To: design
Subject: kick-off, compact air slide table, 75 mm stroke

Builders of small pick-and-place machines want a ready-made linear axis to carry a gripper, a suction cup or a second slide. We will make an air-driven slide table: a pneumatic cylinder with its own guided table. Plan for 3,000 a year. It is a middle-priced product, so cost matters, but not ahead of smooth running.

**Duty**
- Stroke 75 mm. Each end must be adjustable from outside with hand tools, to take off at least 4 mm.
- At 0.5 MPa, before friction: at least 100 N extending and 75 N returning.
- Payload up to 15 N, on top of the table or on its front end.
- Speed 50 to 500 mm/s. Each end stop must take blows of 0.05 J.
- Filtered air, 0.15 to 0.7 MPa; proof pressure 1.2 MPa. Surroundings 0 to 60 °C.

**Room**
- At most 200 x 75 x 35 mm retracted, everything included, and 0.8 kg.
- Nothing may stand above the table's working face, because tooling overhangs it.

**Customers' interfaces**
- Base: four M5 threads on the centre line at 36 mm pitch, which must also pass M4 screws from above with the slide assembled. Two 4 mm dowels, 72 mm apart, 19 mm off centre.
- Table top: eight M4 on a 36 x 20 mm grid, screws entering 5 mm. Two 4 mm dowels on the centre line, 36 mm apart.
- Front end: three M5, two of them 29 mm apart, the third midway and 8 mm higher.
- Two M5 air ports on one long side. Customers' round 4 mm magnetic switches go in the other.

We have a general machine shop and an assembly bench. Outside suppliers cover sheet metal, castings, forgings, extrusions, mouldings, heat treatment, plating and catalogue parts.

**Design reasoning**

**Two bores, because the middle is taken**

I start with force. 100 N at 0.5 MPa needs 200 mm² of piston, which is one 16 mm bore. But the customer's mounting screws run down the centre line, exactly where a single bore would lie, and a 16 mm bore also adds 4 mm of height over a 12. Two 12 mm bores side by side give 2 x 113 x 0.5 = 113 N out. With 6 mm rods they give 2 x 84.8 x 0.5 = 85 N back. At 20 mm centres they leave a web of 8 mm, which takes the M5 threads with 1.5 mm on each side.

**What carries the table**

A plain slide would be cheaper. Take 15 N at the front face, about 117 mm ahead of the middle of the guides: 1.8 N m. On a 60 mm plain guide that makes some 59 N of contact, and at a friction of 0.15 it costs 9 N. At 0.15 MPa the pistons give only 34 N, and the seals want their share, so I choose ball guides. One wide central rail would again cover the mounting screws. Two miniature size 7 rails, 26 mm apart, leave the middle free.

Each rail has two blocks at 37.5 mm pitch. The worst block then sees 1.76 N m / (2 x 37.5 mm) + 15/4 = 27 N. I rate the slide at 18.9 N m in pitch and 13 N m in roll, either of which puts about 250 N on a block that bears 980 N.

The rails set the length. Two blocks span 60 mm, and with 75 mm of travel they need 135, so the rail is 140 and the body 147. At full stroke the front blocks still end 2.25 mm inside the rail. The pistons need less length than this, so some 31 mm of each bore behind them is dead. That is about 7 cm³ of air on top of the 17 cm³ swept each time the table goes out. I accept it.

Height follows from the tooling screws. The rails stand 17.2 mm above the base and the blocks' end caps reach 24.9. A table top at 30 leaves 5.1 mm for screws that enter 5.

**Body and air**

The body is 6061-T6 extrusion with pilot bores and the two switch grooves already in it; at 3,000 a year the die pays for itself. It is sawn, milled, bored, reamed, honed and hard anodised. Heights are taken from the finished base, because the walls are thin: the M2 rail-screw holes come within 0.84 mm of the bores, and the foremost pair runs out into the covers' mouths, outside the seals.

Each M5 port opens into the nearer bore, and the same 2.5 mm drilling runs on through the web into the other. A piston seal pushed over such a hole would be nicked. So the rear covers sit in a 13 mm seat that runs past the rear airway. The pistons enter from the rear, their 12.7 mm seals pass that hole without touching, and at full stroke they stop about 8 mm short of the front one.

Turned covers, held by circlips, close the bores. The front ones are hard-anodised aluminium and guide the rods directly; the rear ones are nickel-plated brass. Seals and O-rings are nitrile. At 1.2 MPa the thinnest pressurised wall under a bore, 1.3 mm at the rear seat, sees about 1.2 x 6.5 / 1.3 = 6 MPa.

**Rods that only push and pull**

The rails already guide the table. Rods screwed rigidly to it would fight them over every hundredth of misalignment. So each rod carries a steel spool whose neck hangs in a slot of the end plate, with 0.5 mm of room at each side and 0.2 mm endwise. The slots are open at the bottom, so the table simply drops on.

On each rod a brass holder and a brass piston are trapped between a shoulder and the riveted rod end. The rod beside the switch grooves also carries a ring magnet and is stainless 304, so that it doesn't draw off the field. The other is hard-chromed C45.

**Stopping it**

Adjustment from outside calls for a screw at each end. The return stop lies on the centre line: a screw in a rear bracket meets a steel pin in the table. The outward stop can't lie there, since the end plate and tooling are in front, so it goes on the port flank, where a striker on the table meets a screw in a front bracket.

The screws are M8 x 1 with urethane tips, 6 mm across and 2.5 thick. A blow of 0.05 J on top of the full 158 N, squeezing a tip by 0.6 mm, gives ½ x 480 N x 0.6 mm = 0.144 J, which matches 0.05 + 158 x 0.0006. So I design for 480 N.

The price of the flank position is yaw: 480 N x 33.5 mm = 16 N m, or 214 N on each block. That comes close to the 250 N at which I rate a block, and a payload centred 100 mm ahead of the front face adds 47 N and takes it past, to 261 N, though the block bears 980 N. Striker and front bracket are tightened against the walls of their seats toward which they are struck, so the blow can't shift them. It still tries to turn the front bracket, by my estimate with 4.1 N m against 6.3 N m of screw friction. That is to be tested.

Both screws lie 23.5 mm up, which keeps the nuts' corners at 29.85, just under the working face. The front one stands far enough out for a 16.6 mm socket. If someone backs the screws right off, urethane rings in the front covers and a pad on the end plate end the stroke at 75.5 mm.

**Making and assembling**

Table: extruded and milled, with a striker seat in each flank so that it also serves a mirrored slide. End plate and brackets: milled from flat bar. Round pieces: turned. Striker: sawn from bright steel bar. Urethane pieces: moulded. Rails, seals, the magnet, circlips, dowels, nuts and all screws but the two stop screws are bought. There is no wiring; the customer fits hoses, speed controllers and switches.

Pistons go in from the rear, then the covers at both ends. The bores share their airways, so both must be shut before air can hold the rods out for their spools. Rails follow, then the table, pushed against the port-side blocks, whose screws are tightened first; the other two blocks float until then. Brackets and stops come last. To renew seals, the table and the rear bracket come off first.

**Check against the brief**

- Stroke 75 mm: met. Adjustment of 4 mm: met, 6.8 at the front and 4.8 at the rear with the nut on full thread.
- Force: met, 113 N and 85 N. Running at 0.15 MPa: to be tested.
- Payload 15 N: met, 27 N on the worst block with the load's centre at the front face, 47 N with it 100 mm ahead, against the rated 250 N.
- Speed 500 mm/s: missed at full payload. The table's moving mass is 0.31 kg, so 0.05 J allows 500 mm/s with only 0.09 kg on it, 350 with 0.5 kg and 235 with 1.5 kg. The speed controllers must be set to suit. Full speed with 1.5 kg brings ½ x 1.81 kg x (0.5 m/s)² = 0.23 J, besides the thrust. Before release the buyer must say whether 500 mm/s is needed only with light loads; if not, hydraulic shock absorbers must replace both stop screws, at a cost in money and length. Whether the extra length stays within the 22.5 mm left under the brief's 200 must be checked first. The model still has the two urethane-tipped stop screws and no shock absorbers. Even running at 50 mm/s: to be tested.
- Stop energy 0.05 J: met on paper at the stops, provided that a tip gives the 0.6 mm I assumed, which must be measured hot and cold. The rear bracket's upper centre screw, if it held alone, would see 480 x 23.2 / 12.2 = 913 N against some 2.6 kN of preload. Tip life, and the guides under a blow with full payload, to be tested; the guides' load must first be worked out with the payload's inertia, and if the blocks can't bear it, larger guides are needed.
- Proof pressure: met on paper, 6 MPa in the wall under the rear seat against a yield of some 240 MPa, to be tested on every first batch. The M5 thread nearest the front port lies 0.75 mm from the airway, and the circlip grooves leave 0.5 mm above the base reliefs, though outside the seals.
- 0 to 60 °C: to be tested.
- Size: met, 177.5 x 64.5 x 30 mm, or 64.9 wide with a corner of the front nut turned outward. Mass: 0.70 kg estimated, within 0.8, to be weighed.
- Nothing above the working face: met at nominal sizes, by 0.15 mm at the nuts' corners. The brackets' screw holes leave 0.25 mm of play each way, so the brackets must be held down while they are tightened.
- Customers' interfaces: met at nominal sizes, but a tooling screw that enters 5 mm ends only 0.1 mm above a block's end cap, so the tolerances on that depth have to be settled before release; the M4 screws go in from above with the table fully back, so the rear stop must not be set forward yet.
- Cost: not costed; to be worked out for 3,000 a year before the design is released.

design.py (build123d, millimetres) builds the pieces and their assembly, and ends with product, the parts list, where each made piece names the folder of its shop programs. Its other words: bodies: what moves as one, the first standing still; joins: how the copies of a body hold; joints: a tree, each at 0 in the pose drawn; flexible: thin and springy; stops: copies that meet at the end of a range; order: each copy with the way it comes from, and how far; show: about six seconds of the product at work; stands: false if it is held, hung or bolted down; mounted: what a wall, door or bench holds; set: formed after fitting; carries: the load of its use; yearly: how many are made in a year; spec: the ratings, loads, sizes and flows of such a product; drives: what moves each axis; tools: tool points with their payload. Part 1 of 2:

FILE: design.py
"""Air slide table: two 12 mm bores, 75 mm stroke, a table on two ball rails, a stroke adjuster at each end.

x runs to the port flank, y forward from the body's rear face, z up from its underside. The table is drawn retracted.
"""
import math

from build123d import *


STROKE = 75
WIDTH = 50
HEIGHT = 30
LENGTH = 157
FLANK = WIDTH / 2
LEAD_IN = 0.3  # chamfer at the mouths of holes and on turned ends
CORNER_R = 0.5  # corners of the extrusions
PITCH = {2: 0.4, 4: 0.7, 5: 0.8, 8: 1}  # ISO metric threads; the M8 is fine
CLEAR = {2: 2.4, 4: 4.5}  # clearance holes
CAP_HEAD = {2: (3.8, 1.5), 4: (7, 3)}  # ISO 4762: head diameter, key
HEAD_ROOM = 7.5  # counterbores for M4 heads
DRILL_POINT = 140

# Body
BODY_L = 147
BODY_H = 18.2
RELIEF_W, RELIEF_DEEP = 10, 0.2  # two strips under the bores leave three lands to stand on
SENSOR_D, SENSOR_MOUTH, SENSOR_IN = 4.3, 3, 3.5  # C-slots for round 4 mm magnetic switches
SENSOR_Z = (5.5, 11.5)
BORE, BORE_X = 12, 10
BORE_Z = 8
MOUTH_D = 14  # the covers' step at both ends of a bore
FRONT_STEP, REAR_STEP = 10.2, 3.4  # depths of the steps
PLUG_SEAT_D, PLUG_SEAT_L = 13, 15  # the rear cover's seat runs past the airway: the pistons go in here, and their seals touch no cross hole
STEP_LEAD, PLUG_LEAD, STEP_LEAD_ANGLE = 0.4, 0.25, 30  # the seals' lead-ins into a bore and into that seat
CLIP_GROOVE_D, CLIP_GROOVE_W = 14.6, 1.1  # DIN 472 groove for a 14 bore
FRONT_CLIP, REAR_CLIP = 3, 2.2  # end face to the groove's inner wall
PORT_Y, PORT_DEEP = (13, 126.5), 5  # M5 ports: the rear one extends, the front one retracts
AIRWAY_D, AIRWAY_END = 2.5, -6  # one drilling from each port feeds both bores; 1.5 is too slender to drill so deep
MOUNT_PITCH, MOUNT_FIRST = 36, 23
MOUNT_Y = [MOUNT_FIRST + k * MOUNT_PITCH for k in range(4)]
MOUNT_DEEP, MOUNT_GRIP = 10, 13.5  # M5 from below, or M4 from above through this thickness
ACCESS_D = 8
DOWEL_D, DOWEL_SLOT, DOWEL_DEEP = 4, 5, 4  # for ISO 2338 pins of 4
REAM_STOCK, REAM_ROOM = 0.2, 0.5  # a reamed hole is drilled so much smaller and deeper
BASE_DOWEL_X, BASE_SLOT_Y, BASE_DOWEL_Y = 19, 59, 131
REAR_HOLES = [(x, z) for x in (0, 20) for z in (4.5, 12.5)]  # M4
REAR_HOLE_DEEP = 6.1
SEAT_DEEP = 1  # seats of the front bracket and the striker
SEAT_PLAY = 0.1  # each lies against the wall toward which it is struck, and has this play at the other

# Ball rails, miniature size 7; the rated 18.9 N m of pitch or 13 N m of roll puts 250 N on a block that bears 980
RAIL_X, RAIL_Z = 13, 17.2
RAIL_W, RAIL_H, RAIL_WAIST = 7, 4.8, 5.8
RAIL_SEAT_W = 7.5  # its inner wall, 1 high, is the rail's datum
RAIL_L, RAIL_END, RAIL_PITCH, RAIL_HOLES = 140, 8, 15, 9  # flush with the body's front face; no screw stands over the rear cover's seat
RAIL_Y = [BODY_L - RAIL_END - k * RAIL_PITCH for k in reversed(range(RAIL_HOLES))]
# M2 x 4 screws engage 1.5, which strips at 1000 N against a preload of 375; their holes leave a wall of 0.84 over the bores
RAIL_SINK_D, RAIL_SINK, RAIL_TAP_DEEP = 4.2, 2.3, 2.1
RAIL_THROUGH = 4.5  # the foremost holes run out into the covers' steps, on the open side of both seals
GUIDE_H, GUIDE_GAP, GUIDE_PLAY = 8, 1.5, 0.15  # rail's underside to the block's top and underside; room of the balls
BLOCK_W, BLOCK_L, BLOCK_STEEL_L = 17, 22.5, 13.5
BLOCK_CAP_W, BLOCK_CAP_H, BLOCK_WIPER = 16.5, 6.2, 0.7
BLOCK_TAP_DEEP = 2.5
BLOCK_Z = RAIL_Z + GUIDE_H

# Table
TABLE_L, TABLE_REAR, TABLE_UNDER = 148, 1, 18.7
TABLE_FRONT = TABLE_REAR + TABLE_L
BEVEL = 1.5  # upper edges of table, end plate and rear bracket
STRIP_W, STRIP_DEEP = 12, 0.5  # the sunk middle strip
CHANNEL_IN, CHANNEL_OUT, CHANNEL_TOP = 4.7, 21.5, 21  # two shallow channels
RAIL_ROOM = 0.4  # a step in each channel clears the rail by this
RAIL_WAY_W, RAIL_WAY_TOP = RAIL_W + 2 * RAIL_ROOM, RAIL_Z + RAIL_H + RAIL_ROOM
RIB_UNDER, RIB_BEVEL = 19, 1  # its bevels lead the table in between the blocks
BLOCK_Y = (21, 58.5)
BLOCK_ALONG, BLOCK_ACROSS = 8, 12  # pattern of a block's four screws
BLOCK_SCREWS = [(s * RAIL_X + i * BLOCK_ACROSS / 2, y + j * BLOCK_ALONG / 2) for s in (-1, 1) for y in BLOCK_Y for i in (-1, 1) for j in (-1, 1)]
BLOCK_SINK_D, BLOCK_SINK_LEAD, BLOCK_GRIP = 4.2, 0.15, 2  # counterbores, and the floor under each head
BLOCK_SINK = HEIGHT - BLOCK_Z - BLOCK_GRIP
POCKET_OUT, POCKET_L, POCKET_R = 21.7, 23.6, 1.5  # the blocks' seats
TABLE_DATUM, BLOCK_FLOAT = RAIL_X - BLOCK_W / 2, 0.1  # the port side of the rib lies against its two blocks; the other two float until they are tightened
POCKET_X = [(-POCKET_OUT, BLOCK_FLOAT - TABLE_DATUM), (TABLE_DATUM, POCKET_OUT)]
TOOL_X, TOOL_PITCH, TOOL_FIRST = 10, 36, 16  # M4 tooling holes, from the end plate's face
TOOL_Y = [LENGTH - TOOL_FIRST - k * TOOL_PITCH for k in range(4)]  # all take 5 of screw: the blocks' end caps lie 5.1 under the face
PIN_D, PIN_L, PIN_LEAD = 6, 5.5, 0.8  # steel pin that the rear stop meets
PIN_TIGHT = 0.01  # more would yield the table's rib; a straight knurl holds the pin, which is drawn smooth

# End plate
PLATE_T, PLATE_H = 8, 27.5
PLATE_TOP = HEIGHT - 0.5
PLATE_UNDER = PLATE_TOP - PLATE_H
PLATE_HOLES = [(-14.5, HEIGHT - 13), (0, HEIGHT - 5), (14.5, HEIGHT - 13)]  # M5 tooling holes
PLATE_SCREW_X, PLATE_SCREW_Z, PLATE_SINK_D, PLATE_SINK, PLATE_TAP_DEEP = 20, 24, 8, 4.4, 10
PLATE_DOWEL_X, PLATE_DOWEL_Z = 13, 26  # two ISO 2338 pins, pressed into the table, locate the plate
PLATE_DOWEL_D, PLATE_DOWEL_L, PLATE_DOWEL_IN = 3, 8, 4.5
PLATE_DOWEL_HOLE, PLATE_DOWEL_DEEP = 3.05, 4  # their blind holes in the plate
FORK_W, FORK_RECESS_W, FORK_RECESS, FORK_LEAD = 8.5, 12, 3.5, 0.5  # stepped slots of the floating joints
PAD_Z, PAD_D, PAD_SINK_D = 13.5, 8, 6  # return pad, and the counterbore in which its barb opens
PAD_T = TABLE_FRONT - BODY_L

# Barbed stem of the return pad and the stop tips
STEM_D, STEM_L, STEM_LIP = 4, 3.2, 1.6  # its hole, and the length of that hole before the undercut
BARB_D, BARB_LAND, BARB_NOSE_D, BARB_PLAY = 4.7, 0.2, 3.5, 0.2

# Floating joints
SLEEVE_D, SLEEVE_NECK_D, SLEEVE_HEAD, SLEEVE_PLAY, SLEEVE_BORE = 11, 7.5, 3, 0.2, 4.3
SLEEVE_NECK = PLATE_T - FORK_RECESS + SLEEVE_PLAY
SLEEVE_L = PAD_T + SLEEVE_NECK + SLEEVE_HEAD
CSK_HEAD_D, CSK_KEY, CSK_L, SLEEVE_SINK_D = 8.96, 2.5, 16, 9.2  # ISO 10642 M4
CSK_UNDER = (SLEEVE_SINK_D - CSK_HEAD_D) / 2

# Covers
COVER_D, COVER_FLANGE_D, COVER_L = 11.9, 13.8, 16
COVER_PLAY = 0.2  # under the flanges, so that the circlips always find their grooves
COVER_FLANGE = FRONT_STEP - FRONT_CLIP - COVER_PLAY
COVER_BORE, WIPER_D, WIPER_L, WIPER_BREAK = 6.05, 8, 1.8, 0.15  # the rod seal, folded to 7, goes in through the wiper's mouth; both its edges are broken
ROD_SEAL_D, ROD_SEAL_L, ROD_SEAL_GROOVE, ROD_SEAL_LIP = 10, 3.5, 3.8, 0.3
PLUG_D, PLUG_FLANGE_D, PLUG_L = 12.9, 13.9, 5.3  # rear cover
PLUG_FLANGE = REAR_STEP - REAR_CLIP - COVER_PLAY
ORING_BORE, PLUG_ORING_BORE, ORING_CORD, ORING_GLAND, ORING_GROOVE = 10, 11, 1, 0.8, 1.4  # squeezed by a fifth
ORING_ROOT, PLUG_ORING_ROOT = BORE - 2 * ORING_GLAND, PLUG_SEAT_D - 2 * ORING_GLAND
COVER_ORING, PLUG_ORING = 12, 3.3  # outer face to the groove's middle
BUMPER_BORE, BUMPER_D, BUMPER_FOOT_D, BUMPER_FOOT, BUMPER_OUT = 6.6, 9.4, 10.2, 1, 2
BUMPER_LIP_D, BUMPER_LIP = 9.5, 0.7
BUMPER_SUNK = BUMPER_FOOT + BUMPER_LIP
BUMPER_Y = BODY_L - FRONT_CLIP - COVER_L - BUMPER_OUT

# Pistons and rods
ROD_NOMINAL, ROD_D = 6, 5.97
ROD_TAP_DEEP, ROD_TAP_LEAD, ROD_FLATS, ROD_FLATS_L = 8, 0.15, 5, 2.8
ROD_END_D, ROD_END_BREAK, ROD_RAMP = 5.6, 0.1, 0.5  # the end is turned down, so that the flats' edges pass under the seal's lips
OVERTRAVEL = 0.5  # past the stroke, until the bumpers are met
HOLDER_D, HOLDER_FLANGE, HOLDER_HUB_D, HOLDER_L, HOLDER_SOCKET = 11.7, 3, 7.8, 7.2, 2
HOLDER_Y = BUMPER_Y - STROKE - OVERTRAVEL
MAGNET_D, MAGNET_BORE, MAGNET_L = 11.5, 8, 4
PISTON_D, PISTON_L, PISTON_BOSS_D, PISTON_BOSS = 11.85, 4.5, 6.5, 0.5
PISTON_ROOT, PISTON_GROOVE, PISTON_SEAL_W, PISTON_SEAL_D = 7.5, 2.2, 1.9, 12.7
SPIGOT_HOLE, SPIGOT_D = 4, 3.97
FLARE_D, FLARE_ANGLE = 5.2, 60  # the rod's end is spun out into the piston's countersink
FLARE_L = (FLARE_D - SPIGOT_HOLE) / 2 / math.tan(math.radians(FLARE_ANGLE / 2))
ROD_SHOULDER = BODY_L - HOLDER_Y + HOLDER_SOCKET
ROD_L = BODY_L - HOLDER_Y + HOLDER_L + PISTON_L + PISTON_BOSS

# Stroke adjusters
BRACKET_T, BRACKET_TOP, BRACKET_SINK = 11, 29.5, 4
FRONT_BRACKET_BACK = 2  # behind the body's front face
FRONT_BRACKET_Y = BODY_L - FRONT_BRACKET_BACK - BRACKET_T / 2
FRONT_BRACKET_W, FRONT_BRACKET_UNDER, FRONT_BRACKET_BEVEL = 15.5, 0.5, 2
FRONT_BRACKET_KNEE, FRONT_BRACKET_STEP = 17.5, 2  # above the knee it stands clear of the table
FRONT_BRACKET_HOLES, FRONT_BRACKET_TAP_DEEP = (5, 13), 5.6  # heights of its M4 screws
# The front bracket is tightened against its seat's front wall: the blow turns it about that wall with 4.1 N m, and its screws' friction holds 6.3
FRONT_SEAT_Y = FRONT_BRACKET_Y - SEAT_PLAY / 2
STOP_Z = 23.5  # of both screws: at any angle the nuts' corners stay under the table's top
FRONT_STOP_X = 33.5  # a socket 16.6 across goes on its nut
REAR_BRACKET_UNDER, REAR_BRACKET_KNEE, REAR_BRACKET_FILLET = 0.3, 17.5, 4
REAR_POST = (-6.5, 8)
STRIKER_W, STRIKER_L, STRIKER_H = 13.5, 20, 9
STRIKER_BACK = 99  # behind the table's front end
STRIKER_FACE = TABLE_FRONT - STRIKER_BACK
STRIKER_Y = STRIKER_FACE - STRIKER_L / 2
STRIKER_SEAT_Y = STRIKER_Y + SEAT_PLAY / 2
STRIKER_Z = HEIGHT - 5.5
STRIKER_HOLES = (STRIKER_FACE - 6, STRIKER_FACE - 14.5)  # M4, in both flanks of the table
STRIKER_SINK, STRIKER_TAP_DEEP = 6.5, 6.1
STOP_D, FRONT_STOP_L, REAR_STOP_L = 8, 31.5, 21.5  # lengths over the tips
STOP_KEY, STOP_SOCKET, STOP_PILOT, STOP_PILOT_DEEP, STOP_BEVEL = 4, 4, 4.1, 5, 0.7
TIP_D, TIP_T = 6, 2.5
STOP_ENERGY = 0.05  # J, the most that the table may bring to a stop; on top of the full thrust it squeezes a tip by a quarter
STOP_BLOW = 480  # N, the peak of that blow
NUT_AF, NUT_T = 11, 4
ADJUST = 5

# Circlip DIN 472 14 x 1
CLIP_T, CLIP_LUG, CLIP_B, CLIP_HOLE, CLIP_GAP = 1, 3.7, 1.9, 1.7, 3.8

UP, DOWN, RIGHT, LEFT, FORWARD, BACK = (0, 0, 1), (0, 0, -1), (1, 0, 0), (-1, 0, 0), (0, 1, 0), (0, -1, 0)
STANDING = (Align.CENTER, Align.CENTER, Align.MIN)


def at(x, y, z, way):
    """A place whose own z points the given way."""
    return Plane((x, y, z), x_dir=(0, 1, 0) if way[0] else (1, 0, 0), z_dir=way).location


def across(y):
    """The cross section at y: sketch x is x, sketch y is z, and it extrudes rearward."""
    return Plane.XZ.offset(-y)


def turned(points):
    """A solid of revolution about z from (diameter, z) points."""
    with BuildPart() as solid:
        with BuildSketch(Plane.XZ):
            with BuildLine():
                Polyline(*[(d / 2, z) for d, z in points], close=True)
            make_face()
        revolve(axis=Axis.Z)
    return solid.part


def point_of(d):
    return d / 2 / math.tan(math.radians(DRILL_POINT / 2))


def core_of(thread):
    return thread - PITCH[thread]


def drilled_for(thread, deep):
    return deep + 1.5 * PITCH[thread] + 0.02


def hole(*steps, lead=LEAD_IN, pointed=False):
    """The room of a hole below z = 0: (diameter, depth) steps under a chamfered mouth."""
    points, top = [(0, 0)], -lead
    if lead:
        points.append((steps[0][0] + 2 * lead, 0))
    for d, deep in steps:
        points += [(d, top), (d, -deep)]
        top = -deep
    return turned(points + [(0, top - pointed * point_of(steps[-1][0]))])


def tapped(thread, deep, pointed=True, lead=LEAD_IN):
    return hole((thread, deep), (core_of(thread), drilled_for(thread, deep)), lead=lead, pointed=pointed)


def dowel_hole(d, deep):
    return hole((d, deep), (d - REAM_STOCK, deep + REAM_ROOM), pointed=True)


def bore_mouth(clip, *steps):
    """The room of a bore's mouth below z = 0: the circlip's groove, then steps of (depth, the diameter beyond it, lead-in)."""
    points, wide = [(0, 0), (MOUTH_D + 2 * LEAD_IN, 0), (MOUTH_D, -LEAD_IN), (MOUTH_D, CLIP_GROOVE_W - clip), (CLIP_GROOVE_D, CLIP_GROOVE_W - clip), (CLIP_GROOVE_D, -clip), (MOUTH_D, -clip)], MOUTH_D
    for deep, d, lead in steps:
        under = -deep - lead / math.tan(math.radians(STEP_LEAD_ANGLE))
        points += [(wide, -deep), (d + 2 * lead, -deep), (d, under)]
        wide = d
    return turned(points + [(0, under)])


def body_section():
    with BuildSketch() as section:
        Rectangle(WIDTH, BODY_H, align=(Align.CENTER, Align.MIN))
        with Locations(*[(SENSOR_IN - FLANK, z) for z in SENSOR_Z]):
            Circle(SENSOR_D / 2, mode=Mode.SUBTRACT)
            Rectangle(SENSOR_IN, SENSOR_MOUTH, align=(Align.MAX, Align.CENTER), mode=Mode.SUBTRACT)
        fillet(section.vertices(), CORNER_R)
        with Locations((-BORE_X, 0), (BORE_X, 0)):
            Trapezoid(RELIEF_W, RELIEF_DEEP, 45, align=(Align.CENTER, Align.MIN), mode=Mode.SUBTRACT)
    return section.sketch


def make_body():
    seat = FLANK - SEAT_DEEP
    with BuildPart() as body:
        with BuildSketch(across(BODY_L)):
            add(body_section())
            with Locations((-BORE_X, BORE_Z), (BORE_X, BORE_Z)):
                Circle(BORE / 2, mode=Mode.SUBTRACT)
        extrude(amount=BODY_L)
        # Steps, circlip grooves and lead-ins at both ends of the bores
        with Locations(*[at(s * BORE_X, BODY_L, BORE_Z, FORWARD) for s in (-1, 1)]):
            add(bore_mouth(FRONT_CLIP, (FRONT_STEP, BORE, STEP_LEAD)), mode=Mode.SUBTRACT)
        with Locations(*[at(s * BORE_X, 0, BORE_Z, BACK) for s in (-1, 1)]):
            add(bore_mouth(REAR_CLIP, (REAR_STEP, PLUG_SEAT_D, PLUG_LEAD), (PLUG_SEAT_L, BORE, STEP_LEAD)), mode=Mode.SUBTRACT)
        # Rail seats and their M2 holes
        with Locations(*[(s * (RAIL_X + (RAIL_SEAT_W - RAIL_W) / 2), BODY_L / 2, RAIL_Z) for s in (-1, 1)]):
            Box(RAIL_SEAT_W, BODY_L, BODY_H - RAIL_Z, align=STANDING, mode=Mode.SUBTRACT)
        with Locations(*[(s * RAIL_X, y, RAIL_Z) for s in (-1, 1) for y in RAIL_Y]):
            add(tapped(2, RAIL_TAP_DEEP, lead=0), mode=Mode.SUBTRACT)
        with Locations(*[(s * RAIL_X, RAIL_Y[-1], RAIL_Z) for s in (-1, 1)]):
            Hole(core_of(2) / 2, RAIL_THROUGH)
        # Mounting holes, dowel hole and dowel slot
        with Locations(*[at(0, y, 0, DOWN) for y in MOUNT_Y]):
            add(hole((5, MOUNT_DEEP), (core_of(5), BODY_H)), mode=Mode.SUBTRACT)
        with Locations(*[(0, y, BODY_H) for y in MOUNT_Y]):
            add(hole((ACCESS_D, BODY_H - MOUNT_GRIP)), mode=Mode.SUBTRACT)
        with Locations(at(BASE_DOWEL_X, BASE_DOWEL_Y, 0, DOWN)):
            add(dowel_hole(DOWEL_D, DOWEL_DEEP), mode=Mode.SUBTRACT)
        with BuildSketch():
            with Locations((BASE_DOWEL_X, BASE_SLOT_Y)):
                SlotOverall(DOWEL_SLOT, DOWEL_D, rotation=90)
        extrude(amount=DOWEL_DEEP, mode=Mode.SUBTRACT)
        # Ports and airways
        with Locations(*[at(FLANK, y, BORE_Z, RIGHT) for y in PORT_Y]):
            add(tapped(5, PORT_DEEP), mode=Mode.SUBTRACT)
            add(hole((AIRWAY_D, FLANK - AIRWAY_END), lead=0), mode=Mode.SUBTRACT)
        # Seat of the front bracket, and the holes of both brackets
        with Locations((seat, FRONT_SEAT_Y, 0)):
            Box(SEAT_DEEP, BRACKET_T + SEAT_PLAY, BODY_H, align=(Align.MIN, Align.CENTER, Align.MIN), mode=Mode.SUBTRACT)
        with Locations(*[at(seat, FRONT_BRACKET_Y, z, RIGHT) for z in FRONT_BRACKET_HOLES]):
            add(tapped(4, FRONT_BRACKET_TAP_DEEP, pointed=False), mode=Mode.SUBTRACT)
        with Locations(*[at(x, 0, z, BACK) for x, z in REAR_HOLES]):
            add(tapped(4, REAR_HOLE_DEEP), mode=Mode.SUBTRACT)
    return body.part


def table_section():
    strip, way_in, way_out = STRIP_W / 2, RAIL_X - RAIL_WAY_W / 2, RAIL_X + RAIL_WAY_W / 2
    with BuildSketch() as section:
        with BuildLine():
            Polyline((0, RIB_UNDER), (CHANNEL_IN - RIB_BEVEL, RIB_UNDER), (CHANNEL_IN, RIB_UNDER + RIB_BEVEL), (CHANNEL_IN, CHANNEL_TOP),
                     (way_in, CHANNEL_TOP), (way_in, RAIL_WAY_TOP), (way_out, RAIL_WAY_TOP), (way_out, CHANNEL_TOP), (CHANNEL_OUT, CHANNEL_TOP),
                     (CHANNEL_OUT, TABLE_UNDER), (FLANK, TABLE_UNDER), (FLANK, HEIGHT - BEVEL), (FLANK - BEVEL, HEIGHT), (strip, HEIGHT),
                     (strip - STRIP_DEEP, HEIGHT - STRIP_DEEP), (0, HEIGHT - STRIP_DEEP), close=True)
        make_face()
        fillet([v for v in section.vertices() if any(math.isclose(v.Y, z) for z in (TABLE_UNDER, CHANNEL_TOP, RAIL_WAY_TOP))], CORNER_R)
        mirror(about=Plane.YZ)
    return section.sketch


def make_table():
    seat, strip = FLANK - SEAT_DEEP, HEIGHT - STRIP_DEEP
    with BuildPart() as table:
        with BuildSketch(across(TABLE_FRONT)):
            add(table_section())
        extrude(amount=TABLE_L)
        # Closed seats of the four blocks; the table stays thick between them for the striker's screws
        with BuildSketch(Plane.XY.offset(BLOCK_Z)):
            for left, right in POCKET_X:
                with Locations(*[((left + right) / 2, y) for y in BLOCK_Y]):
                    RectangleRounded(right - left, POCKET_L, POCKET_R)
        extrude(amount=TABLE_UNDER - BLOCK_Z, mode=Mode.SUBTRACT)
        with Locations(*[(x, y, HEIGHT) for x, y in BLOCK_SCREWS]):
            add(hole((BLOCK_SINK_D, BLOCK_SINK), (CLEAR[2], HEIGHT - BLOCK_Z), lead=BLOCK_SINK_LEAD), mode=Mode.SUBTRACT)
        # Tooling holes, dowel hole and slot, and the holes that reach the body's mounting screws
        with Locations(*[(s * TOOL_X, y, HEIGHT) for s in (-1, 1) for y in TOOL_Y]):
            add(hole((4, HEIGHT - TABLE_UNDER)), mode=Mode.SUBTRACT)
        with Locations((0, TOOL_Y[0], strip)):
            add(dowel_hole(DOWEL_D, DOWEL_DEEP), mode=Mode.SUBTRACT)
        with BuildSketch(Plane.XY.offset(strip)):
            with Locations((0, TOOL_Y[1])):
                SlotOverall(DOWEL_SLOT, DOWEL_D, rotation=90)
        extrude(amount=-DOWEL_DEEP, mode=Mode.SUBTRACT)
        with Locations(*[(0, y, strip) for y in MOUNT_Y]):
            add(hole((ACCESS_D, strip - TABLE_UNDER)), mode=Mode.SUBTRACT)
        # A striker seat in each flank: one table serves the standard and the mirrored slide
        for s, way in ((-1, LEFT), (1, RIGHT)):
            with Locations((s * FLANK, STRIKER_SEAT_Y, TABLE_UNDER)):
                Box(2 * SEAT_DEEP, STRIKER_L + SEAT_PLAY, HEIGHT - TABLE_UNDER, align=STANDING, mode=Mode.SUBTRACT)
            with Locations(*[at(s * seat, y, STRIKER_Z, way) for y in STRIKER_HOLES]):
                add(tapped(4, STRIKER_TAP_DEEP, pointed=False), mode=Mode.SUBTRACT)
        # Ends: the end plate's screws and dowels, the strike pin
        with Locations(*[at(s * PLATE_SCREW_X, TABLE_FRONT, PLATE_SCREW_Z, FORWARD) for s in (-1, 1)]):
            add(tapped(4, PLATE_TAP_DEEP), mode=Mode.SUBTRACT)
        with Locations(*[at(s * PLATE_DOWEL_X, TABLE_FRONT, PLATE_DOWEL_Z, FORWARD) for s in (-1, 1)]):
            add(dowel_hole(PLATE_DOWEL_D, PLATE_DOWEL_IN), mode=Mode.SUBTRACT)
        with Locations(at(0, TABLE_REAR, STOP_Z, BACK)):
            add(hole((PIN_D, PIN_L - REAM_ROOM), (PIN_D - REAM_STOCK, PIN_L)), mode=Mode.SUBTRACT)
    return table.part


def make_end_plate():
    """Its rear face lies on y = 0."""
    with BuildPart() as plate:
        with BuildSketch(across(PLATE_T)) as outline:
            with Locations((0, PLATE_UNDER)):
                Rectangle(WIDTH, PLATE_H, align=(Align.CENTER, Align.MIN))
            chamfer(outline.vertices().group_by(Axis.Y)[-1], BEVEL)
        extrude(amount=PLATE_T)
        chamfer(plate.faces().sort_by(Axis.Y)[-1].edges(), LEAD_IN)
        # Forks of the floating joints, open at the bottom
        for wide, deep in ((FORK_W, PLATE_T), (FORK_RECESS_W, FORK_RECESS)):
            with BuildSketch(across(PLATE_T)):
                with Locations((-BORE_X, 0), (BORE_X, 0)):
                    SlotCenterToCenter(2 * BORE_Z, wide, rotation=90)
                with Locations((-BORE_X, PLATE_UNDER), (BORE_X, PLATE_UNDER)):
                    Trapezoid(wide + 2 * FORK_LEAD, 2 * FORK_LEAD, 45, align=(Align.CENTER, Align.MIN))
            extrude(amount=deep, mode=Mode.SUBTRACT)
        with Locations(*[at(x, PLATE_T, z, FORWARD) for x, z in PLATE_HOLES]):
            add(hole((5, PLATE_T)), mode=Mode.SUBTRACT)
        with Locations(*[at(s * PLATE_SCREW_X, PLATE_T, PLATE_SCREW_Z, FORWARD) for s in (-1, 1)]):
            add(hole((PLATE_SINK_D, PLATE_SINK), (CLEAR[4], PLATE_T)), mode=Mode.SUBTRACT)
        with Locations(*[at(s * PLATE_DOWEL_X, 0, PLATE_DOWEL_Z, BACK) for s in (-1, 1)]):
            add(dowel_hole(PLATE_DOWEL_HOLE, PLATE_DOWEL_DEEP), mode=Mode.SUBTRACT)
        with Locations(at(0, 0, PAD_Z, BACK)):
            add(hole((STEM_D, PLATE_T)), mode=Mode.SUBTRACT)
        with Locations(at(0, PLATE_T, PAD_Z, FORWARD)):
            add(hole((PAD_SINK_D, PLATE_T - STEM_LIP)), mode=Mode.SUBTRACT)
    return plate.part


def front_bracket_outline():
    step, bevel = FRONT_BRACKET_STEP, FRONT_BRACKET_BEVEL
    return [(0, FRONT_BRACKET_UNDER), (FRONT_BRACKET_W, FRONT_BRACKET_UNDER), (FRONT_BRACKET_W, BRACKET_TOP - BEVEL), (FRONT_BRACKET_W - BEVEL, BRACKET_TOP),
            (step + bevel, BRACKET_TOP), (step, BRACKET_TOP - bevel), (step, FRONT_BRACKET_KNEE + step), (0, FRONT_BRACKET_KNEE)]


def make_front_bracket():
    """Its seat lies on x = 0, its middle on y = 0."""
    low, high = FRONT_BRACKET_HOLES
    with BuildPart() as bracket:
        with BuildSketch(across(BRACKET_T / 2)):
            Polygon(*front_bracket_outline(), align=None)
            with Locations((0, FRONT_BRACKET_KNEE + FRONT_BRACKET_STEP)):
                Circle(FRONT_BRACKET_STEP, mode=Mode.SUBTRACT)
        extrude(amount=BRACKET_T)
        with Locations(at(FRONT_STOP_X - FLANK + SEAT_DEEP, BRACKET_T / 2, STOP_Z, FORWARD)):
            add(hole((STOP_D, BRACKET_T)), mode=Mode.SUBTRACT)
        with BuildSketch(Plane.YZ.offset(FRONT_BRACKET_W)):
            with Locations((0, (low + high) / 2)):
                SlotCenterToCenter(high - low, HEAD_ROOM, rotation=90)
        extrude(amount=-BRACKET_SINK, mode=Mode.SUBTRACT)
        with Locations(*[at(FRONT_BRACKET_W, 0, z, RIGHT) for z in FRONT_BRACKET_HOLES]):
            Hole(CLEAR[4] / 2)
    return bracket.part


def rear_bracket_outline():
    left, right = REAR_POST
    under, knee = REAR_BRACKET_UNDER, REAR_BRACKET_KNEE
    return [(left, under), (FLANK, under), (FLANK, knee - BEVEL), (FLANK - BEVEL, knee), (right, knee), (right, BRACKET_TOP - BEVEL),
            (right - BEVEL, BRACKET_TOP), (left + BEVEL, BRACKET_TOP), (left, BRACKET_TOP - BEVEL)]


def make_rear_bracket():
    """Its seat lies on y = 0."""
    with BuildPart() as bracket:
        with BuildSketch(across(0)) as outline:
            Polygon(*rear_bracket_outline(), align=None)
            fillet(outline.vertices().sort_by_distance((REAR_POST[1], REAR_BRACKET_KNEE, 0))[0], REAR_BRACKET_FILLET)
            fillet(outline.vertices().group_by(Axis.Y)[0], BEVEL)
        extrude(amount=BRACKET_T)
        with Locations(at(0, -BRACKET_T, STOP_Z, BACK)):
            add(hole((STOP_D, BRACKET_T)), mode=Mode.SUBTRACT)
        with BuildSketch(across(BRACKET_SINK - BRACKET_T)):
            for (x, low), (_, high) in (REAR_HOLES[:2], REAR_HOLES[2:]):
                with Locations((x, (low + high) / 2)):
                    SlotCenterToCenter(high - low, HEAD_ROOM, rotation=90)
        extrude(amount=BRACKET_SINK, mode=Mode.SUBTRACT)
        with Locations(*[at(x, 0, z, BACK) for x, z in REAR_HOLES]):
            Hole(CLEAR[4] / 2)
    return bracket.part


def make_striker():
    """Its seat lies on x = 0."""
    with BuildPart() as striker:
        Box(STRIKER_W, STRIKER_L, STRIKER_H, align=(Align.MIN, Align.CENTER, Align.CENTER))
        with Locations(*[at(STRIKER_W, y - STRIKER_Y, 0, RIGHT) for y in STRIKER_HOLES]):
            CounterBoreHole(CLEAR[4] / 2, HEAD_ROOM / 2, STRIKER_SINK)
    return striker.part


def ring_groove(part_d, root_d, middle, width):
    return turned([(root_d, middle - width / 2), (part_d + 1, middle - width / 2), (part_d + 1, middle + width / 2), (root_d, middle + width / 2)])


def make_front_cover():
    """Its outer face lies on z = 0."""
    c, floor, lip = LEAD_IN, COVER_L - BUMPER_SUNK, COVER_L - BUMPER_LIP
    with BuildPart() as cover:
        add(turned([(0, 0), (COVER_FLANGE_D, 0), (COVER_FLANGE_D, COVER_FLANGE - c), (COVER_FLANGE_D - 2 * c, COVER_FLANGE), (COVER_D, COVER_FLANGE),
                    (COVER_D, COVER_L - c), (COVER_D - 2 * c, COVER_L), (0, COVER_L)]))
        add(ring_groove(COVER_D, ORING_ROOT, COVER_ORING, ORING_GROOVE), mode=Mode.SUBTRACT)
        # Wiper mouth, rod seal groove, rod bearing, and the undercut that holds the bumper
        add(turned([(0, 0), (WIPER_D + 2 * c, 0), (WIPER_D, c), (WIPER_D, WIPER_L - WIPER_BREAK), (WIPER_D + 2 * WIPER_BREAK, WIPER_L),
                    (ROD_SEAL_D, WIPER_L), (ROD_SEAL_D, WIPER_L + ROD_SEAL_GROOVE), (COVER_BORE, WIPER_L + ROD_SEAL_GROOVE),
                    (COVER_BORE, floor - c), (COVER_BORE + 2 * c, floor), (BUMPER_FOOT_D, floor), (BUMPER_FOOT_D, lip),
                    (BUMPER_LIP_D, lip), (BUMPER_LIP_D, COVER_L - c), (BUMPER_LIP_D + 2 * c, COVER_L), (0, COVER_L)]), mode=Mode.SUBTRACT)
    return cover.part


def make_rear_cover():
    """Its outer face lies on z = 0."""
    with BuildPart() as cover:
        Cylinder(PLUG_D / 2, PLUG_L, align=STANDING)
        chamfer(cover.edges().sort_by(Axis.Z)[-1], LEAD_IN)
        Cylinder(PLUG_FLANGE_D / 2, PLUG_FLANGE, align=STANDING)
        add(ring_groove(PLUG_D, PLUG_ORING_ROOT, PLUG_ORING, ORING_GROOVE), mode=Mode.SUBTRACT)
    return cover.part


def make_bumper():
    with BuildPart() as bumper:
        Cylinder(BUMPER_FOOT_D / 2, BUMPER_FOOT, align=STANDING)
        Cylinder(BUMPER_D / 2, BUMPER_SUNK + BUMPER_OUT, align=STANDING)
        chamfer(bumper.faces().sort_by(Axis.Z)[-1].edges() + bumper.faces().sort_by(Axis.Z)[0].edges(), LEAD_IN)
        Hole(BUMPER_BORE / 2)
    return bumper.part


def buffer(head_d, head_t):
    """A polyurethane mushroom: its head stands on z = 0, its barbed stem points down."""
    barb = -STEM_LIP - BARB_PLAY
    with BuildPart() as part:
        Cylinder(head_d / 2, head_t, align=STANDING)
        chamfer(part.edges().sort_by(Axis.Z)[-1], LEAD_IN)
        add(turned([(0, 0), (STEM_D, 0), (STEM_D, barb), (BARB_D, barb), (BARB_D, barb - BARB_LAND), (BARB_NOSE_D, -STEM_L), (0, -STEM_L)]))
    return part.part


def make_return_pad():
    return buffer(PAD_D, PAD_T)


def make_stop_tip():
    return buffer(TIP_D, TIP_T)


def rod(tail):
    """The tapped front end lies on z = 0; tail: the points of the rear end."""
    with BuildPart() as part:
        add(turned([(0, 0), (ROD_END_D - 2 * ROD_END_BREAK, 0), (ROD_END_D, ROD_END_BREAK), (ROD_END_D, ROD_FLATS_L), (ROD_D, ROD_FLATS_L + ROD_RAMP),
                    (ROD_D, ROD_SHOULDER - LEAD_IN), (ROD_D - 2 * LEAD_IN, ROD_SHOULDER), (SPIGOT_D, ROD_SHOULDER), *tail]))
        with Locations(at(0, 0, 0, DOWN)):
            add(tapped(4, ROD_TAP_DEEP, lead=ROD_TAP_LEAD), mode=Mode.SUBTRACT)
        with Locations(*[(0, s * (ROD_FLATS + 1) / 2, 0) for s in (-1, 1)]):
            Box(ROD_D, 1, ROD_FLATS_L, align=STANDING, mode=Mode.SUBTRACT)
    return part.part


def riveted_rod():
    flare = (FLARE_D - SPIGOT_D) / 2 / math.tan(math.radians(FLARE_ANGLE / 2))
    return rod([(SPIGOT_D, ROD_L - flare), (FLARE_D, ROD_L), (0, ROD_L)])


def make_magnet_rod():
    """Stainless, so that it doesn't draw off the magnet's field."""
    return riveted_rod()


def make_plain_rod():
    """Hard chromed carbon steel."""
    return riveted_rod()


def make_magnet_holder():
    """Its front face lies on z = 0."""
    with BuildPart() as holder:
        Cylinder(HOLDER_D / 2, HOLDER_FLANGE, align=STANDING)
        Cylinder(HOLDER_HUB_D / 2, HOLDER_L, align=STANDING)
        chamfer(holder.faces().sort_by(Axis.Z)[-1].edges() + holder.faces().sort_by(Axis.Z)[0].edges(), LEAD_IN)
        with Locations(at(0, 0, 0, DOWN)):
            add(hole((COVER_BORE, HOLDER_SOCKET), (SPIGOT_HOLE, HOLDER_L)), mode=Mode.SUBTRACT)
    return holder.part


def make_piston():
    """Its front face lies on z = 0."""
    end = PISTON_L + PISTON_BOSS
    with BuildPart() as piston:
        Cylinder(PISTON_D / 2, PISTON_L, align=STANDING)
        chamfer(piston.edges().filter_by(GeomType.CIRCLE), LEAD_IN)
        Cylinder(PISTON_BOSS_D / 2, end, align=STANDING)
        add(ring_groove(PISTON_D, PISTON_ROOT, PISTON_L / 2, PISTON_GROOVE), mode=Mode.SUBTRACT)
        add(turned([(0, 0), (SPIGOT_HOLE + 2 * LEAD_IN, 0), (SPIGOT_HOLE, LEAD_IN), (SPIGOT_HOLE, end - FLARE_L), (FLARE_D, end), (0, end)]), mode=Mode.SUBTRACT)
    return piston.part


def make_floating_sleeve():
    """The face that meets the rod lies on z = 0."""
    with BuildPart() as sleeve:
        Cylinder(SLEEVE_D / 2, SLEEVE_L, align=STANDING)
        add(ring_groove(SLEEVE_D, SLEEVE_NECK_D, PAD_T + SLEEVE_NECK / 2, SLEEVE_NECK), mode=Mode.SUBTRACT)
        chamfer(sleeve.edges().filter_by(GeomType.CIRCLE).group_by(SortBy.RADIUS)[-1], LEAD_IN)  # the inner two lead the end plate's fork in
        with Locations((0, 0, SLEEVE_L)):
            CounterSinkHole(SLEEVE_BORE / 2, SLEEVE_SINK_D / 2, counter_sink_angle=90)
    return sleeve.part


def make_strike_pin():
    """Its struck face lies on z = 0; its lead end stands on the floor of the hole."""
    d = PIN_D + PIN_TIGHT
    with BuildPart() as pin:
        add(turned([(0, 0), (d, 0), (d, PIN_L - PIN_LEAD), (d - 3 * LEAD_IN, PIN_L), (0, PIN_L)]))
    return pin.part


def stop_screw(length):
    """The face under the tip lies on z = 0; the tip's stem stands on the floor of its undercut hole."""
    end = length - TIP_T
    with BuildPart() as screw:
        Cylinder(STOP_D / 2, end, align=STANDING)
        chamfer(screw.edges().filter_by(GeomType.CIRCLE), STOP_BEVEL)
        with Locations(at(0, 0, 0, DOWN)):
            add(hole((STEM_D, STEM_LIP), (BARB_D + BARB_PLAY, STEM_L)), mode=Mode.SUBTRACT)
        with Locations((0, 0, end)):
            add(hole((STOP_PILOT, STOP_PILOT_DEEP), pointed=True), mode=Mode.SUBTRACT)
        with BuildSketch(Plane.XY.offset(end)):
            RegularPolygon(STOP_KEY / 2, 6, major_radius=False)
        extrude(amount=-STOP_SOCKET, mode=Mode.SUBTRACT)
    return screw.part


def make_front_stop_screw():
    return stop_screw(FRONT_STOP_L)


def make_rear_stop_screw():
    return stop_screw(REAR_STOP_L)


# Bought parts

def rail_section(play):
    w, n, h = RAIL_W / 2 + play, RAIL_WAIST / 2 + play, RAIL_H
    with BuildSketch() as section:
        Polygon((0, -play), (w, -play), (w, 0.45 * h), (n, 0.58 * h), (n, 0.68 * h), (w, 0.8 * h), (w, 0.95 * h + play), (w - 0.05 * h, h + play), (0, h + play), align=None)
        mirror(about=Plane.YZ)
    return section.sketch


def make_rail():
    with BuildPart() as rail:
        with BuildSketch(across(BODY_L)):
            add(rail_section(0))
        extrude(amount=RAIL_L)
        with Locations(*[(0, y, RAIL_H) for y in RAIL_Y]):
            CounterBoreHole(CLEAR[2] / 2, RAIL_SINK_D / 2, RAIL_SINK)
    return rail.part


def make_guide_block():
    with BuildPart() as block:
        with Locations((0, 0, GUIDE_GAP)):
            Box(BLOCK_W, BLOCK_STEEL_L, GUIDE_H - GUIDE_GAP, align=STANDING)
            Box(BLOCK_CAP_W, BLOCK_L - 2 * BLOCK_WIPER, BLOCK_CAP_H, align=STANDING)  # ball return caps
            Box(BLOCK_CAP_W - LEAD_IN, BLOCK_L, BLOCK_CAP_H - LEAD_IN, align=STANDING)  # end seals
        with BuildSketch(across(BLOCK_L / 2)):
            add(rail_section(GUIDE_PLAY))
        extrude(amount=BLOCK_L, mode=Mode.SUBTRACT)
        with Locations((0, 0, GUIDE_H)):
            with GridLocations(BLOCK_ACROSS, BLOCK_ALONG, 2, 2):
                Hole(1, BLOCK_TAP_DEEP)
        with Locations(*[at(0, s * BLOCK_L / 2, GUIDE_H - 1.8, (0, s, 0)) for s in (-1, 1)]):  # oil holes
            Hole(0.6, 2)
    return block.part


def make_cap_screw(d, length):
    head, key = CAP_HEAD[d]
    with BuildPart() as screw:
        add(turned([(0, -length), (0.77 * d, -length), (d, 0.12 * d - length), (d, 0), (head, 0), (head, 0.9 * d), (head - 0.2 * d, d), (0, d)]))
        with BuildSketch(Plane.XY.offset(d)):
            RegularPolygon(key / 2, 6, major_radius=False)
        extrude(amount=-0.55 * d, mode=Mode.SUBTRACT)
    return screw.part


def make_countersunk_screw():
    with BuildPart() as screw:
        add(turned([(0, -CSK_L), (3.2, -CSK_L), (4, 0.4 - CSK_L), (4, (4 - CSK_HEAD_D) / 2), (CSK_HEAD_D, 0), (0, 0)]))
        with BuildSketch():
            RegularPolygon(CSK_KEY / 2, 6, major_radius=False)
        extrude(amount=-1.8, mode=Mode.SUBTRACT)
    return screw.part


def make_lock_nut():
    with BuildPart() as nut:
        with BuildSketch():
            RegularPolygon(NUT_AF / 2, 6, major_radius=False)
        extrude(amount=NUT_T)
        add(turned([(STOP_D, 0), (NUT_AF - 0.2, 0), (NUT_AF + 2, 0.6), (NUT_AF + 2, NUT_T - 0.6), (NUT_AF - 0.2, NUT_T), (STOP_D, NUT_T)]), mode=Mode.INTERSECT)
    return nut.part


def make_circlip():
    outer = CLIP_GROOVE_D / 2
    reach, aside = outer - CLIP_LUG + CLIP_HOLE, CLIP_GAP / 2 + CLIP_HOLE
    turn = math.asin(aside / reach)
    with BuildPart() as ring:
        with BuildSketch() as flat:
            Circle(outer + CLIP_B)
            with Locations((0, -0.2 * CLIP_B)):
                Circle(outer - 0.8 * CLIP_B, mode=Mode.SUBTRACT)
            with Locations(Rot(0, 0, math.degrees(turn)) * Pos(-CLIP_GAP / 4, -outer)):
                Rectangle(2 * CLIP_HOLE + CLIP_GAP / 2, 2 * CLIP_LUG)
            mirror(about=Plane.YZ)
            Circle(outer, mode=Mode.INTERSECT)
            Rectangle(CLIP_GAP, 2 * outer, align=(Align.CENTER, Align.MAX), mode=Mode.SUBTRACT)
            fillet(flat.vertices(), 0.2 * CLIP_B)
            with Locations(*[(s * aside, -reach * math.cos(turn)) for s in (-1, 1)]):
                Circle(CLIP_HOLE / 2, mode=Mode.SUBTRACT)
        extrude(amount=CLIP_T)
    return ring.part


def make_plate_dowel():
    with BuildPart() as pin:
        Cylinder(PLATE_DOWEL_D / 2, PLATE_DOWEL_L, align=STANDING)
        chamfer(pin.edges().filter_by(GeomType.CIRCLE), LEAD_IN)
    return pin.part


def make_o_ring(bore):
    with BuildPart() as ring:
        Torus((bore + ORING_CORD) / 2, ORING_CORD / 2)
    return ring.part


def make_rod_seal():
    """The heel lies on z = 0 and the wiper points out; the lips, at their free size, open to the pressure."""
    d, out, h, lip = ROD_NOMINAL, ROD_SEAL_D, ROD_SEAL_L, ROD_SEAL_LIP
    return turned([(d + 0.5, 0), (d - 0.1, -1.1), (d + 0.3, -1.4), (WIPER_D - 0.1, -0.4), (WIPER_D - 0.1, 0), (out - 0.3, 0), (out - 0.2, 1.5), (out + lip, h - 0.4), (out - 0.1, h),
                   (out - 0.9, h), (out - 1.7, 2), (d + 1.7, 2), (d + 0.9, h), (d + 0.1, h), (d - lip, h - 0.4), (d + 0.2, 1.5)])


def make_piston_seal():
    """A waisted double-acting ring about z = 0, at its free size: the bore squeezes it by 13 %."""
    w, root, middle = PISTON_SEAL_W / 2, PISTON_ROOT, (PISTON_ROOT + BORE) / 2
    half = [(root, 0.4), (root + 0.6, w), (root + 1.4, w), (middle, w - 0.3), (BORE - 1.2, w), (BORE - 0.3, w), (PISTON_SEAL_D, 0.3)]
    return turned(half + [(d, -z) for d, z in reversed(half)])


def make_magnet():
    with BuildPart() as magnet:
        Cylinder(MAGNET_D / 2, MAGNET_L, align=STANDING)
        Hole(MAGNET_BORE / 2)
        fillet(magnet.edges().filter_by(GeomType.CIRCLE), 0.2)
    return magnet.part


def on_bores(y, way):
    """The place on each bore's axis; the first is on the sensor side."""
    return [at(s * BORE_X, y, BORE_Z, way) for s in (-1, 1)]

PISTON_Y = HOLDER_Y - HOLDER_L
COVER_Y = BODY_L - FRONT_CLIP
FRONT_TIP_Y, REAR_TIP_Y = STRIKER_FACE + STROKE + TIP_T, TABLE_REAR - TIP_T
SEAT_X = FLANK - SEAT_DEEP

if __name__ == "__main__":
    circlip, tip, nut = make_circlip(), make_stop_tip(), make_lock_nut()
    m2x4, m4x12, m4x16 = make_cap_screw(2, 4), make_cap_screw(4, 12), make_cap_screw(4, 16)
    rail, block = make_rail(), make_guide_block()
    assembly = Compound(children=[
        Location() * make_body(),  # Body-1
        *[place * make_rear_cover() for place in on_bores(REAR_CLIP, FORWARD)],  # Rear cover
        *[place * make_front_cover() for place in on_bores(COVER_Y, BACK)],  # Front cover
        *[place * make_o_ring(PLUG_ORING_BORE) for place in on_bores(REAR_CLIP + PLUG_ORING, FORWARD)],  # Rear O-ring
        *[place * make_o_ring(ORING_BORE) for place in on_bores(COVER_Y - COVER_ORING, BACK)],  # O-ring
        *[place * circlip for place in on_bores(REAR_CLIP, BACK) + on_bores(COVER_Y + CLIP_T, BACK)],  # Circlip
        *[place * make_rod_seal() for place in on_bores(COVER_Y - WIPER_L, BACK)],  # Rod seal
        *[place * make_bumper() for place in on_bores(COVER_Y - COVER_L + BUMPER_SUNK, BACK)],  # Bumper
        on_bores(BODY_L, BACK)[0] * make_magnet_rod(),  # Magnet rod-1
        on_bores(BODY_L, BACK)[1] * make_plain_rod(),  # Plain rod-1
        *[place * make_magnet_holder() for place in on_bores(HOLDER_Y, BACK)],  # Magnet holder
        on_bores(HOLDER_Y - HOLDER_FLANGE, BACK)[0] * make_magnet(),  # Magnet-1
        *[place * make_piston() for place in on_bores(PISTON_Y, BACK)],  # Piston
        *[place * make_piston_seal() for place in on_bores(PISTON_Y - PISTON_L / 2, BACK)],  # Piston seal
        *[place * make_floating_sleeve() for place in on_bores(BODY_L, FORWARD)],  # Floating sleeve
        *[place * make_countersunk_screw() for place in on_bores(BODY_L + SLEEVE_L - CSK_UNDER, FORWARD)],  # Rod screw
        *[Pos(s * RAIL_X, 0, RAIL_Z) * rail for s in (-1, 1)],  # Rail
        *[Pos(s * RAIL_X, y, RAIL_Z + RAIL_H - RAIL_SINK) * m2x4 for s in (-1, 1) for y in RAIL_Y],  # Rail screw
        *[Pos(s * RAIL_X, y, RAIL_Z) * block for s in (-1, 1) for y in BLOCK_Y],  # Guide block
        Location() * make_table(),  # Table-1
        *[Pos(x, y, HEIGHT - BLOCK_SINK) * m2x4 for x, y in BLOCK_SCREWS],  # Block screw
        at(0, TABLE_REAR, STOP_Z, FORWARD) * make_strike_pin(),  # Strike pin-1
        Pos(0, TABLE_FRONT, 0) * make_end_plate(),  # End plate-1
        *[at(s * PLATE_DOWEL_X, TABLE_FRONT - PLATE_DOWEL_IN, PLATE_DOWEL_Z, FORWARD) * make_plate_dowel() for s in (-1, 1)],  # End plate dowel
        at(0, TABLE_FRONT, PAD_Z, BACK) * make_return_pad(),  # Return pad-1
        *[at(s * PLATE_SCREW_X, LENGTH - PLATE_SINK, PLATE_SCREW_Z, FORWARD) * m4x12 for s in (-1, 1)],  # End plate screw
        Pos(SEAT_X, STRIKER_Y, STRIKER_Z) * make_striker(),  # Striker-1
        *[at(SEAT_X + STRIKER_W - STRIKER_SINK, y, STRIKER_Z, RIGHT) * m4x12 for y in STRIKER_HOLES],  # Striker screw
        Pos(SEAT_X, FRONT_BRACKET_Y, 0) * make_front_bracket(),  # Front bracket-1
        *[at(SEAT_X + FRONT_BRACKET_W - BRACKET_SINK, FRONT_BRACKET_Y, z, RIGHT) * m4x16 for z in FRONT_BRACKET_HOLES],  # Front bracket screw
        Location() * make_rear_bracket(),  # Rear bracket-1
        *[at(x, BRACKET_SINK - BRACKET_T, z, BACK) * m4x12 for x, z in REAR_HOLES],  # Rear bracket screw
        at(FRONT_STOP_X, FRONT_TIP_Y, STOP_Z, FORWARD) * make_front_stop_screw(),  # Front stop screw-1
        at(0, REAR_TIP_Y, STOP_Z, BACK) * make_rear_stop_screw(),  # Rear stop screw-1
        at(FRONT_STOP_X, FRONT_TIP_Y, STOP_Z, BACK) * tip,  # Stop tip-1
        at(0, REAR_TIP_Y, STOP_Z, FORWARD) * tip,  # Stop tip-2
        at(FRONT_STOP_X, FRONT_BRACKET_Y + BRACKET_T / 2, STOP_Z, FORWARD) * Rot(0, 0, 30) * nut,  # Lock nut-1
        at(0, -BRACKET_T, STOP_Z, BACK) * nut,  # Lock nut-2
    ])


def copies(name, count):
    return [f"{name}-{k + 1}" for k in range(count)]


def put(names, way, travel):
    return {"put": [names] if isinstance(names, str) else names, "from": list(way), "travel": travel}


def put_against(name, wall, room, way, travel):
    """It comes from `way`, `room` clear of a datum, and is pushed toward that wall while its screws are tightened."""
    return {"put": [name], "path": [[-room * v for v in wall], [travel * v for v in way]]}


def thread(d, start, end, male=False):
    return {"male": male, "d": d, "pitch": PITCH[d], "from": list(start), "to": list(end)}


def cylinder_steps(k, rod_name):
    """Piston and covers of one bore. The piston goes in from the rear, so its seal never reaches the front airway."""
    return [
        {"group": f"piston {k}", "steps": [
            {"put": [f"Piston-{k}"]}, put(f"Piston seal-{k}", BACK, 10), *([put("Magnet-1", FORWARD, 10)] if k == 1 else []),
            put(f"Magnet holder-{k}", FORWARD, 15), put(rod_name, FORWARD, 20)]},
        put(f"@piston {k}", BACK, 150),
        {"group": f"rear cover {k}", "steps": [{"put": [f"Rear cover-{k}"]}, put(f"Rear O-ring-{k}", FORWARD, 10)]},
        put(f"@rear cover {k}", BACK, 15),
        put(f"Circlip-{k}", BACK, 10),
        {"group": f"front cover {k}", "steps": [
            {"put": [f"Front cover-{k}"]}, put(f"O-ring-{k}", BACK, 10), put(f"Rod seal-{k}", FORWARD, 10), put(f"Bumper-{k}", BACK, 10)]},
        put(f"@front cover {k}", FORWARD, 30),
        put(f"Circlip-{k + 2}", FORWARD, 10),
    ]


def sleeve_steps(k):
    """The floating sleeve of one rod. The bores share their airways, so both are shut first."""
    return [
        # Air at the rear port holds the rod out against its bumper; one hand grips its flats, the other drives the screw with the sleeve on it
        {"group": f"sleeve {k}", "steps": [{"put": [f"Floating sleeve-{k}"]}, put(f"Rod screw-{k}", FORWARD, 20)]},
        put(f"@sleeve {k}", FORWARD, 15),
    ]


def adjuster(end, place, inward, locked_by, table_clear):
    """A stop screw is set by hand, once its lock nut is backed off."""
    turns = 360 * ADJUST / PITCH[STOP_D]
    screw = {"type": "screw", "at": place, "axis": list(inward), "pitch": PITCH[STOP_D], "holds_by": locked_by}
    # Screw and nut have no end stops and can be turned right out; the ranges are those that set the stroke
    return [{"name": f"{end} stop", "on": "body", "moves": f"{end} stop", "range": [0, turns], "after": {f"{end} nut": -turns, **table_clear}, **screw},
            {"name": f"{end} nut", "on": f"{end} stop", "moves": f"{end} nut", "range": [-turns, 0], **screw}]


def thrust(mpa):
    return round(2 * math.pi * BORE ** 2 / 4 * mpa)


GUIDE = "profile rail and carriage miniature 7, standard, 140 long, 0.98 kN"
ANODISED, NICKEL = "#c9d2d8 satin anodised aluminium", "#b4b8bc nickel"

product = {
    "name": "Air slide table, twin 12 mm bore, 75 mm stroke",
    "yearly": 3000,
    "pieces": {
        "Body": {"folder": "body", "material": "aluminium 6061-T6", "finish": ANODISED},
        "Table": {"folder": "table", "material": "aluminium 6061-T6", "finish": ANODISED},
        "End plate": {"folder": "end_plate", "material": "aluminium 6061-T6", "finish": ANODISED},
        "Front bracket": {"folder": "front_bracket", "material": "aluminium 6061-T6", "finish": ANODISED,
                          "threads": [thread(8, (FRONT_STOP_X - SEAT_X, BRACKET_T / 2, STOP_Z), (FRONT_STOP_X - SEAT_X, -BRACKET_T / 2, STOP_Z))]},
        "Rear bracket": {"folder": "rear_bracket", "material": "aluminium 6061-T6", "finish": ANODISED, "threads": [thread(8, (0, -BRACKET_T, STOP_Z), (0, 0, STOP_Z))]},
        "Striker": {"folder": "striker", "material": "steel C45", "finish": "#8a9296 matt nickel steel"},
        "Strike pin": {"folder": "strike_pin", "material": "stainless steel 303", "finish": "stainless steel"},
        "Front cover": {"folder": "front_cover", "material": "aluminium 6061-T6", "finish": "grey anodised aluminium"},
        "Rear cover": {"folder": "rear_cover", "material": "brass C360", "finish": NICKEL},
        "Magnet rod": {"folder": "magnet_rod", "material": "stainless steel 304", "finish": "polished stainless steel", "set": True},
        "Plain rod": {"folder": "plain_rod", "material": "steel C45", "finish": "chrome", "set": True},
        "Magnet holder": {"folder": "magnet_holder", "material": "brass C360", "finish": "brass"},
        "Piston": {"folder": "piston", "material": "brass C360", "finish": "brass"},
        "Floating sleeve": {"folder": "floating_sleeve", "material": "free-cutting steel 11SMnPb30", "finish": NICKEL},
        "Front stop screw": {"folder": "front_stop_screw", "material": "free-cutting steel 11SMnPb30", "finish": NICKEL,
                             "threads": [thread(8, (0, 0, 0), (0, 0, FRONT_STOP_L - TIP_T), male=True)]},
        "Rear stop screw": {"folder": "rear_stop_screw", "material": "free-cutting steel 11SMnPb30", "finish": NICKEL,
                            "threads": [thread(8, (0, 0, 0), (0, 0, REAR_STOP_L - TIP_T), male=True)]},
        "Bumper": {"folder": "bumper", "material": "TPU", "finish": "#55585c plastic"},
        "Return pad": {"folder": "return_pad", "material": "TPU", "finish": "#55585c plastic"},
        "Stop tip": {"folder": "stop_tip", "material": "TPU", "finish": "#55585c plastic"},
        # A guide is one rail, cut to length, with two blocks
        "Rail": {"bought": GUIDE, "material": "bearing steel", "finish": "ground steel", "grams": 31},
        "Guide block": {"bought": GUIDE, "material": "bearing steel", "finish": "ground steel", "grams": 10,
                        "threads": [thread(2, (x, y, GUIDE_H), (x, y, GUIDE_H - BLOCK_TAP_DEEP)) for x in (-BLOCK_ACROSS / 2, BLOCK_ACROSS / 2) for y in (-BLOCK_ALONG / 2, BLOCK_ALONG / 2)]},
        "Magnet": {"bought": "ring magnet 11.5 x 8 x 4, magnetised along, neodymium", "material": "neodymium magnet", "finish": NICKEL, "grams": 1.6},
        "Piston seal": {"bought": "pneumatic piston seal 12 x 7.5 x 1.9, double-acting, NBR, 12 bar", "material": "rubber NBR", "finish": "black rubber", "grams": 0.15},
        "Rod seal": {"bought": "pneumatic rod seal 6 x 10 x 3.5, u-cup with wiper lip, NBR, 12 bar", "material": "rubber NBR", "finish": "black rubber", "grams": 0.2},
        "O-ring": {"bought": "ORING 10x1", "material": "rubber NBR", "finish": "black rubber"},
        "Rear O-ring": {"bought": "ORING 11x1", "material": "rubber NBR", "finish": "black rubber"},
        "End plate dowel": {"bought": "ISO2338 3x8", "material": "steel", "finish": "ground steel"},
        "Circlip": {"bought": "bore circlip DIN 472 14 x 1, groove 14.6 x 1.1", "material": "spring steel", "finish": "blackened spring steel", "grams": 0.5, "flexible": True},
        "Lock nut": {"bought": "thin lock nut M8x1, hexagon 11, 4 thick, steel", "material": "steel", "finish": NICKEL, "grams": 1.9, "threads": [thread(8, (0, 0, 0), (0, 0, NUT_T))]},
        # These screws go in with medium thread locker: rail screws at 0.15 N m, block screws at 0.25, rod screws at 1, the other M4 at 2.1; the locker is not listed
        "Rail screw": {"bought": "ISO4762 M2x4", "material": "steel", "finish": NICKEL},
        "Block screw": {"bought": "ISO4762 M2x4", "material": "steel", "finish": NICKEL},
        "Rod screw": {"bought": "ISO10642 M4x16", "material": "steel", "finish": NICKEL},
        "End plate screw": {"bought": "ISO4762 M4x12", "material": "steel", "finish": NICKEL},
        "Striker screw": {"bought": "ISO4762 M4x12", "material": "steel", "finish": NICKEL},
        "Rear bracket screw": {"bought": "ISO4762 M4x12", "material": "steel", "finish": NICKEL},
        "Front bracket screw": {"bought": "ISO4762 M4x16", "material": "steel", "finish": NICKEL},
    },
    "bodies": {
        "body": ["Body-1"],
        "front stop": ["Front stop screw-1", "Stop tip-1"],
        "front nut": ["Lock nut-1"],
        "rear stop": ["Rear stop screw-1", "Stop tip-2"],
        "rear nut": ["Lock nut-2"],
        "table": ["Table-1", "End plate-1", "Return pad-1", "Strike pin-1", "Striker-1", "Magnet rod-1", "Plain rod-1", "Magnet-1", *copies("Guide block", 4), *copies("Block screw", 16),
                  *[copy for name in ("Magnet holder", "Piston", "Piston seal", "Floating sleeve", "Rod screw", "End plate screw", "End plate dowel", "Striker screw") for copy in copies(name, 2)]],
    },
    "joins": [
        # The spun cone seals the piston on its rod, helped by anaerobic sealant on the spigot
        ["Magnet rod-1", "Piston-1", "stake"], ["Plain rod-1", "Piston-2", "stake"],
        ["Bumper-1", "Front cover-1", "snap"], ["Bumper-2", "Front cover-2", "snap"],
        ["Return pad-1", "End plate-1", "snap"], ["Strike pin-1", "Table-1", "press"],
        ["End plate dowel-1", "Table-1", "press"], ["End plate dowel-2", "Table-1", "press"],
        ["Stop tip-1", "Front stop screw-1", "snap"], ["Stop tip-2", "Rear stop screw-1", "snap"],
    ],
    "joints": [
        {"name": "slide", "type": "slide", "on": "body", "moves": "table", "at": [0, BLOCK_Y[0], BLOCK_Z], "axis": list(FORWARD), "range": [0, STROKE]},
        *adjuster("front", [FRONT_STOP_X, FRONT_BRACKET_Y, STOP_Z], BACK, ["Lock nut-1", "Front bracket-1"], {}),
        *adjuster("rear", [0, -BRACKET_T / 2, STOP_Z], FORWARD, ["Lock nut-2", "Rear bracket-1"], {"slide": 2 * ADJUST}),
    ],
    # With the screws backed off, the return pad and the bumper rings end a stroke of 75.5 instead
    "stops": [{"joint": "slide", "at": 0, "between": ["Strike pin-1", "Stop tip-2"]}, {"joint": "slide", "at": STROKE, "between": ["Striker-1", "Stop tip-1"]}],
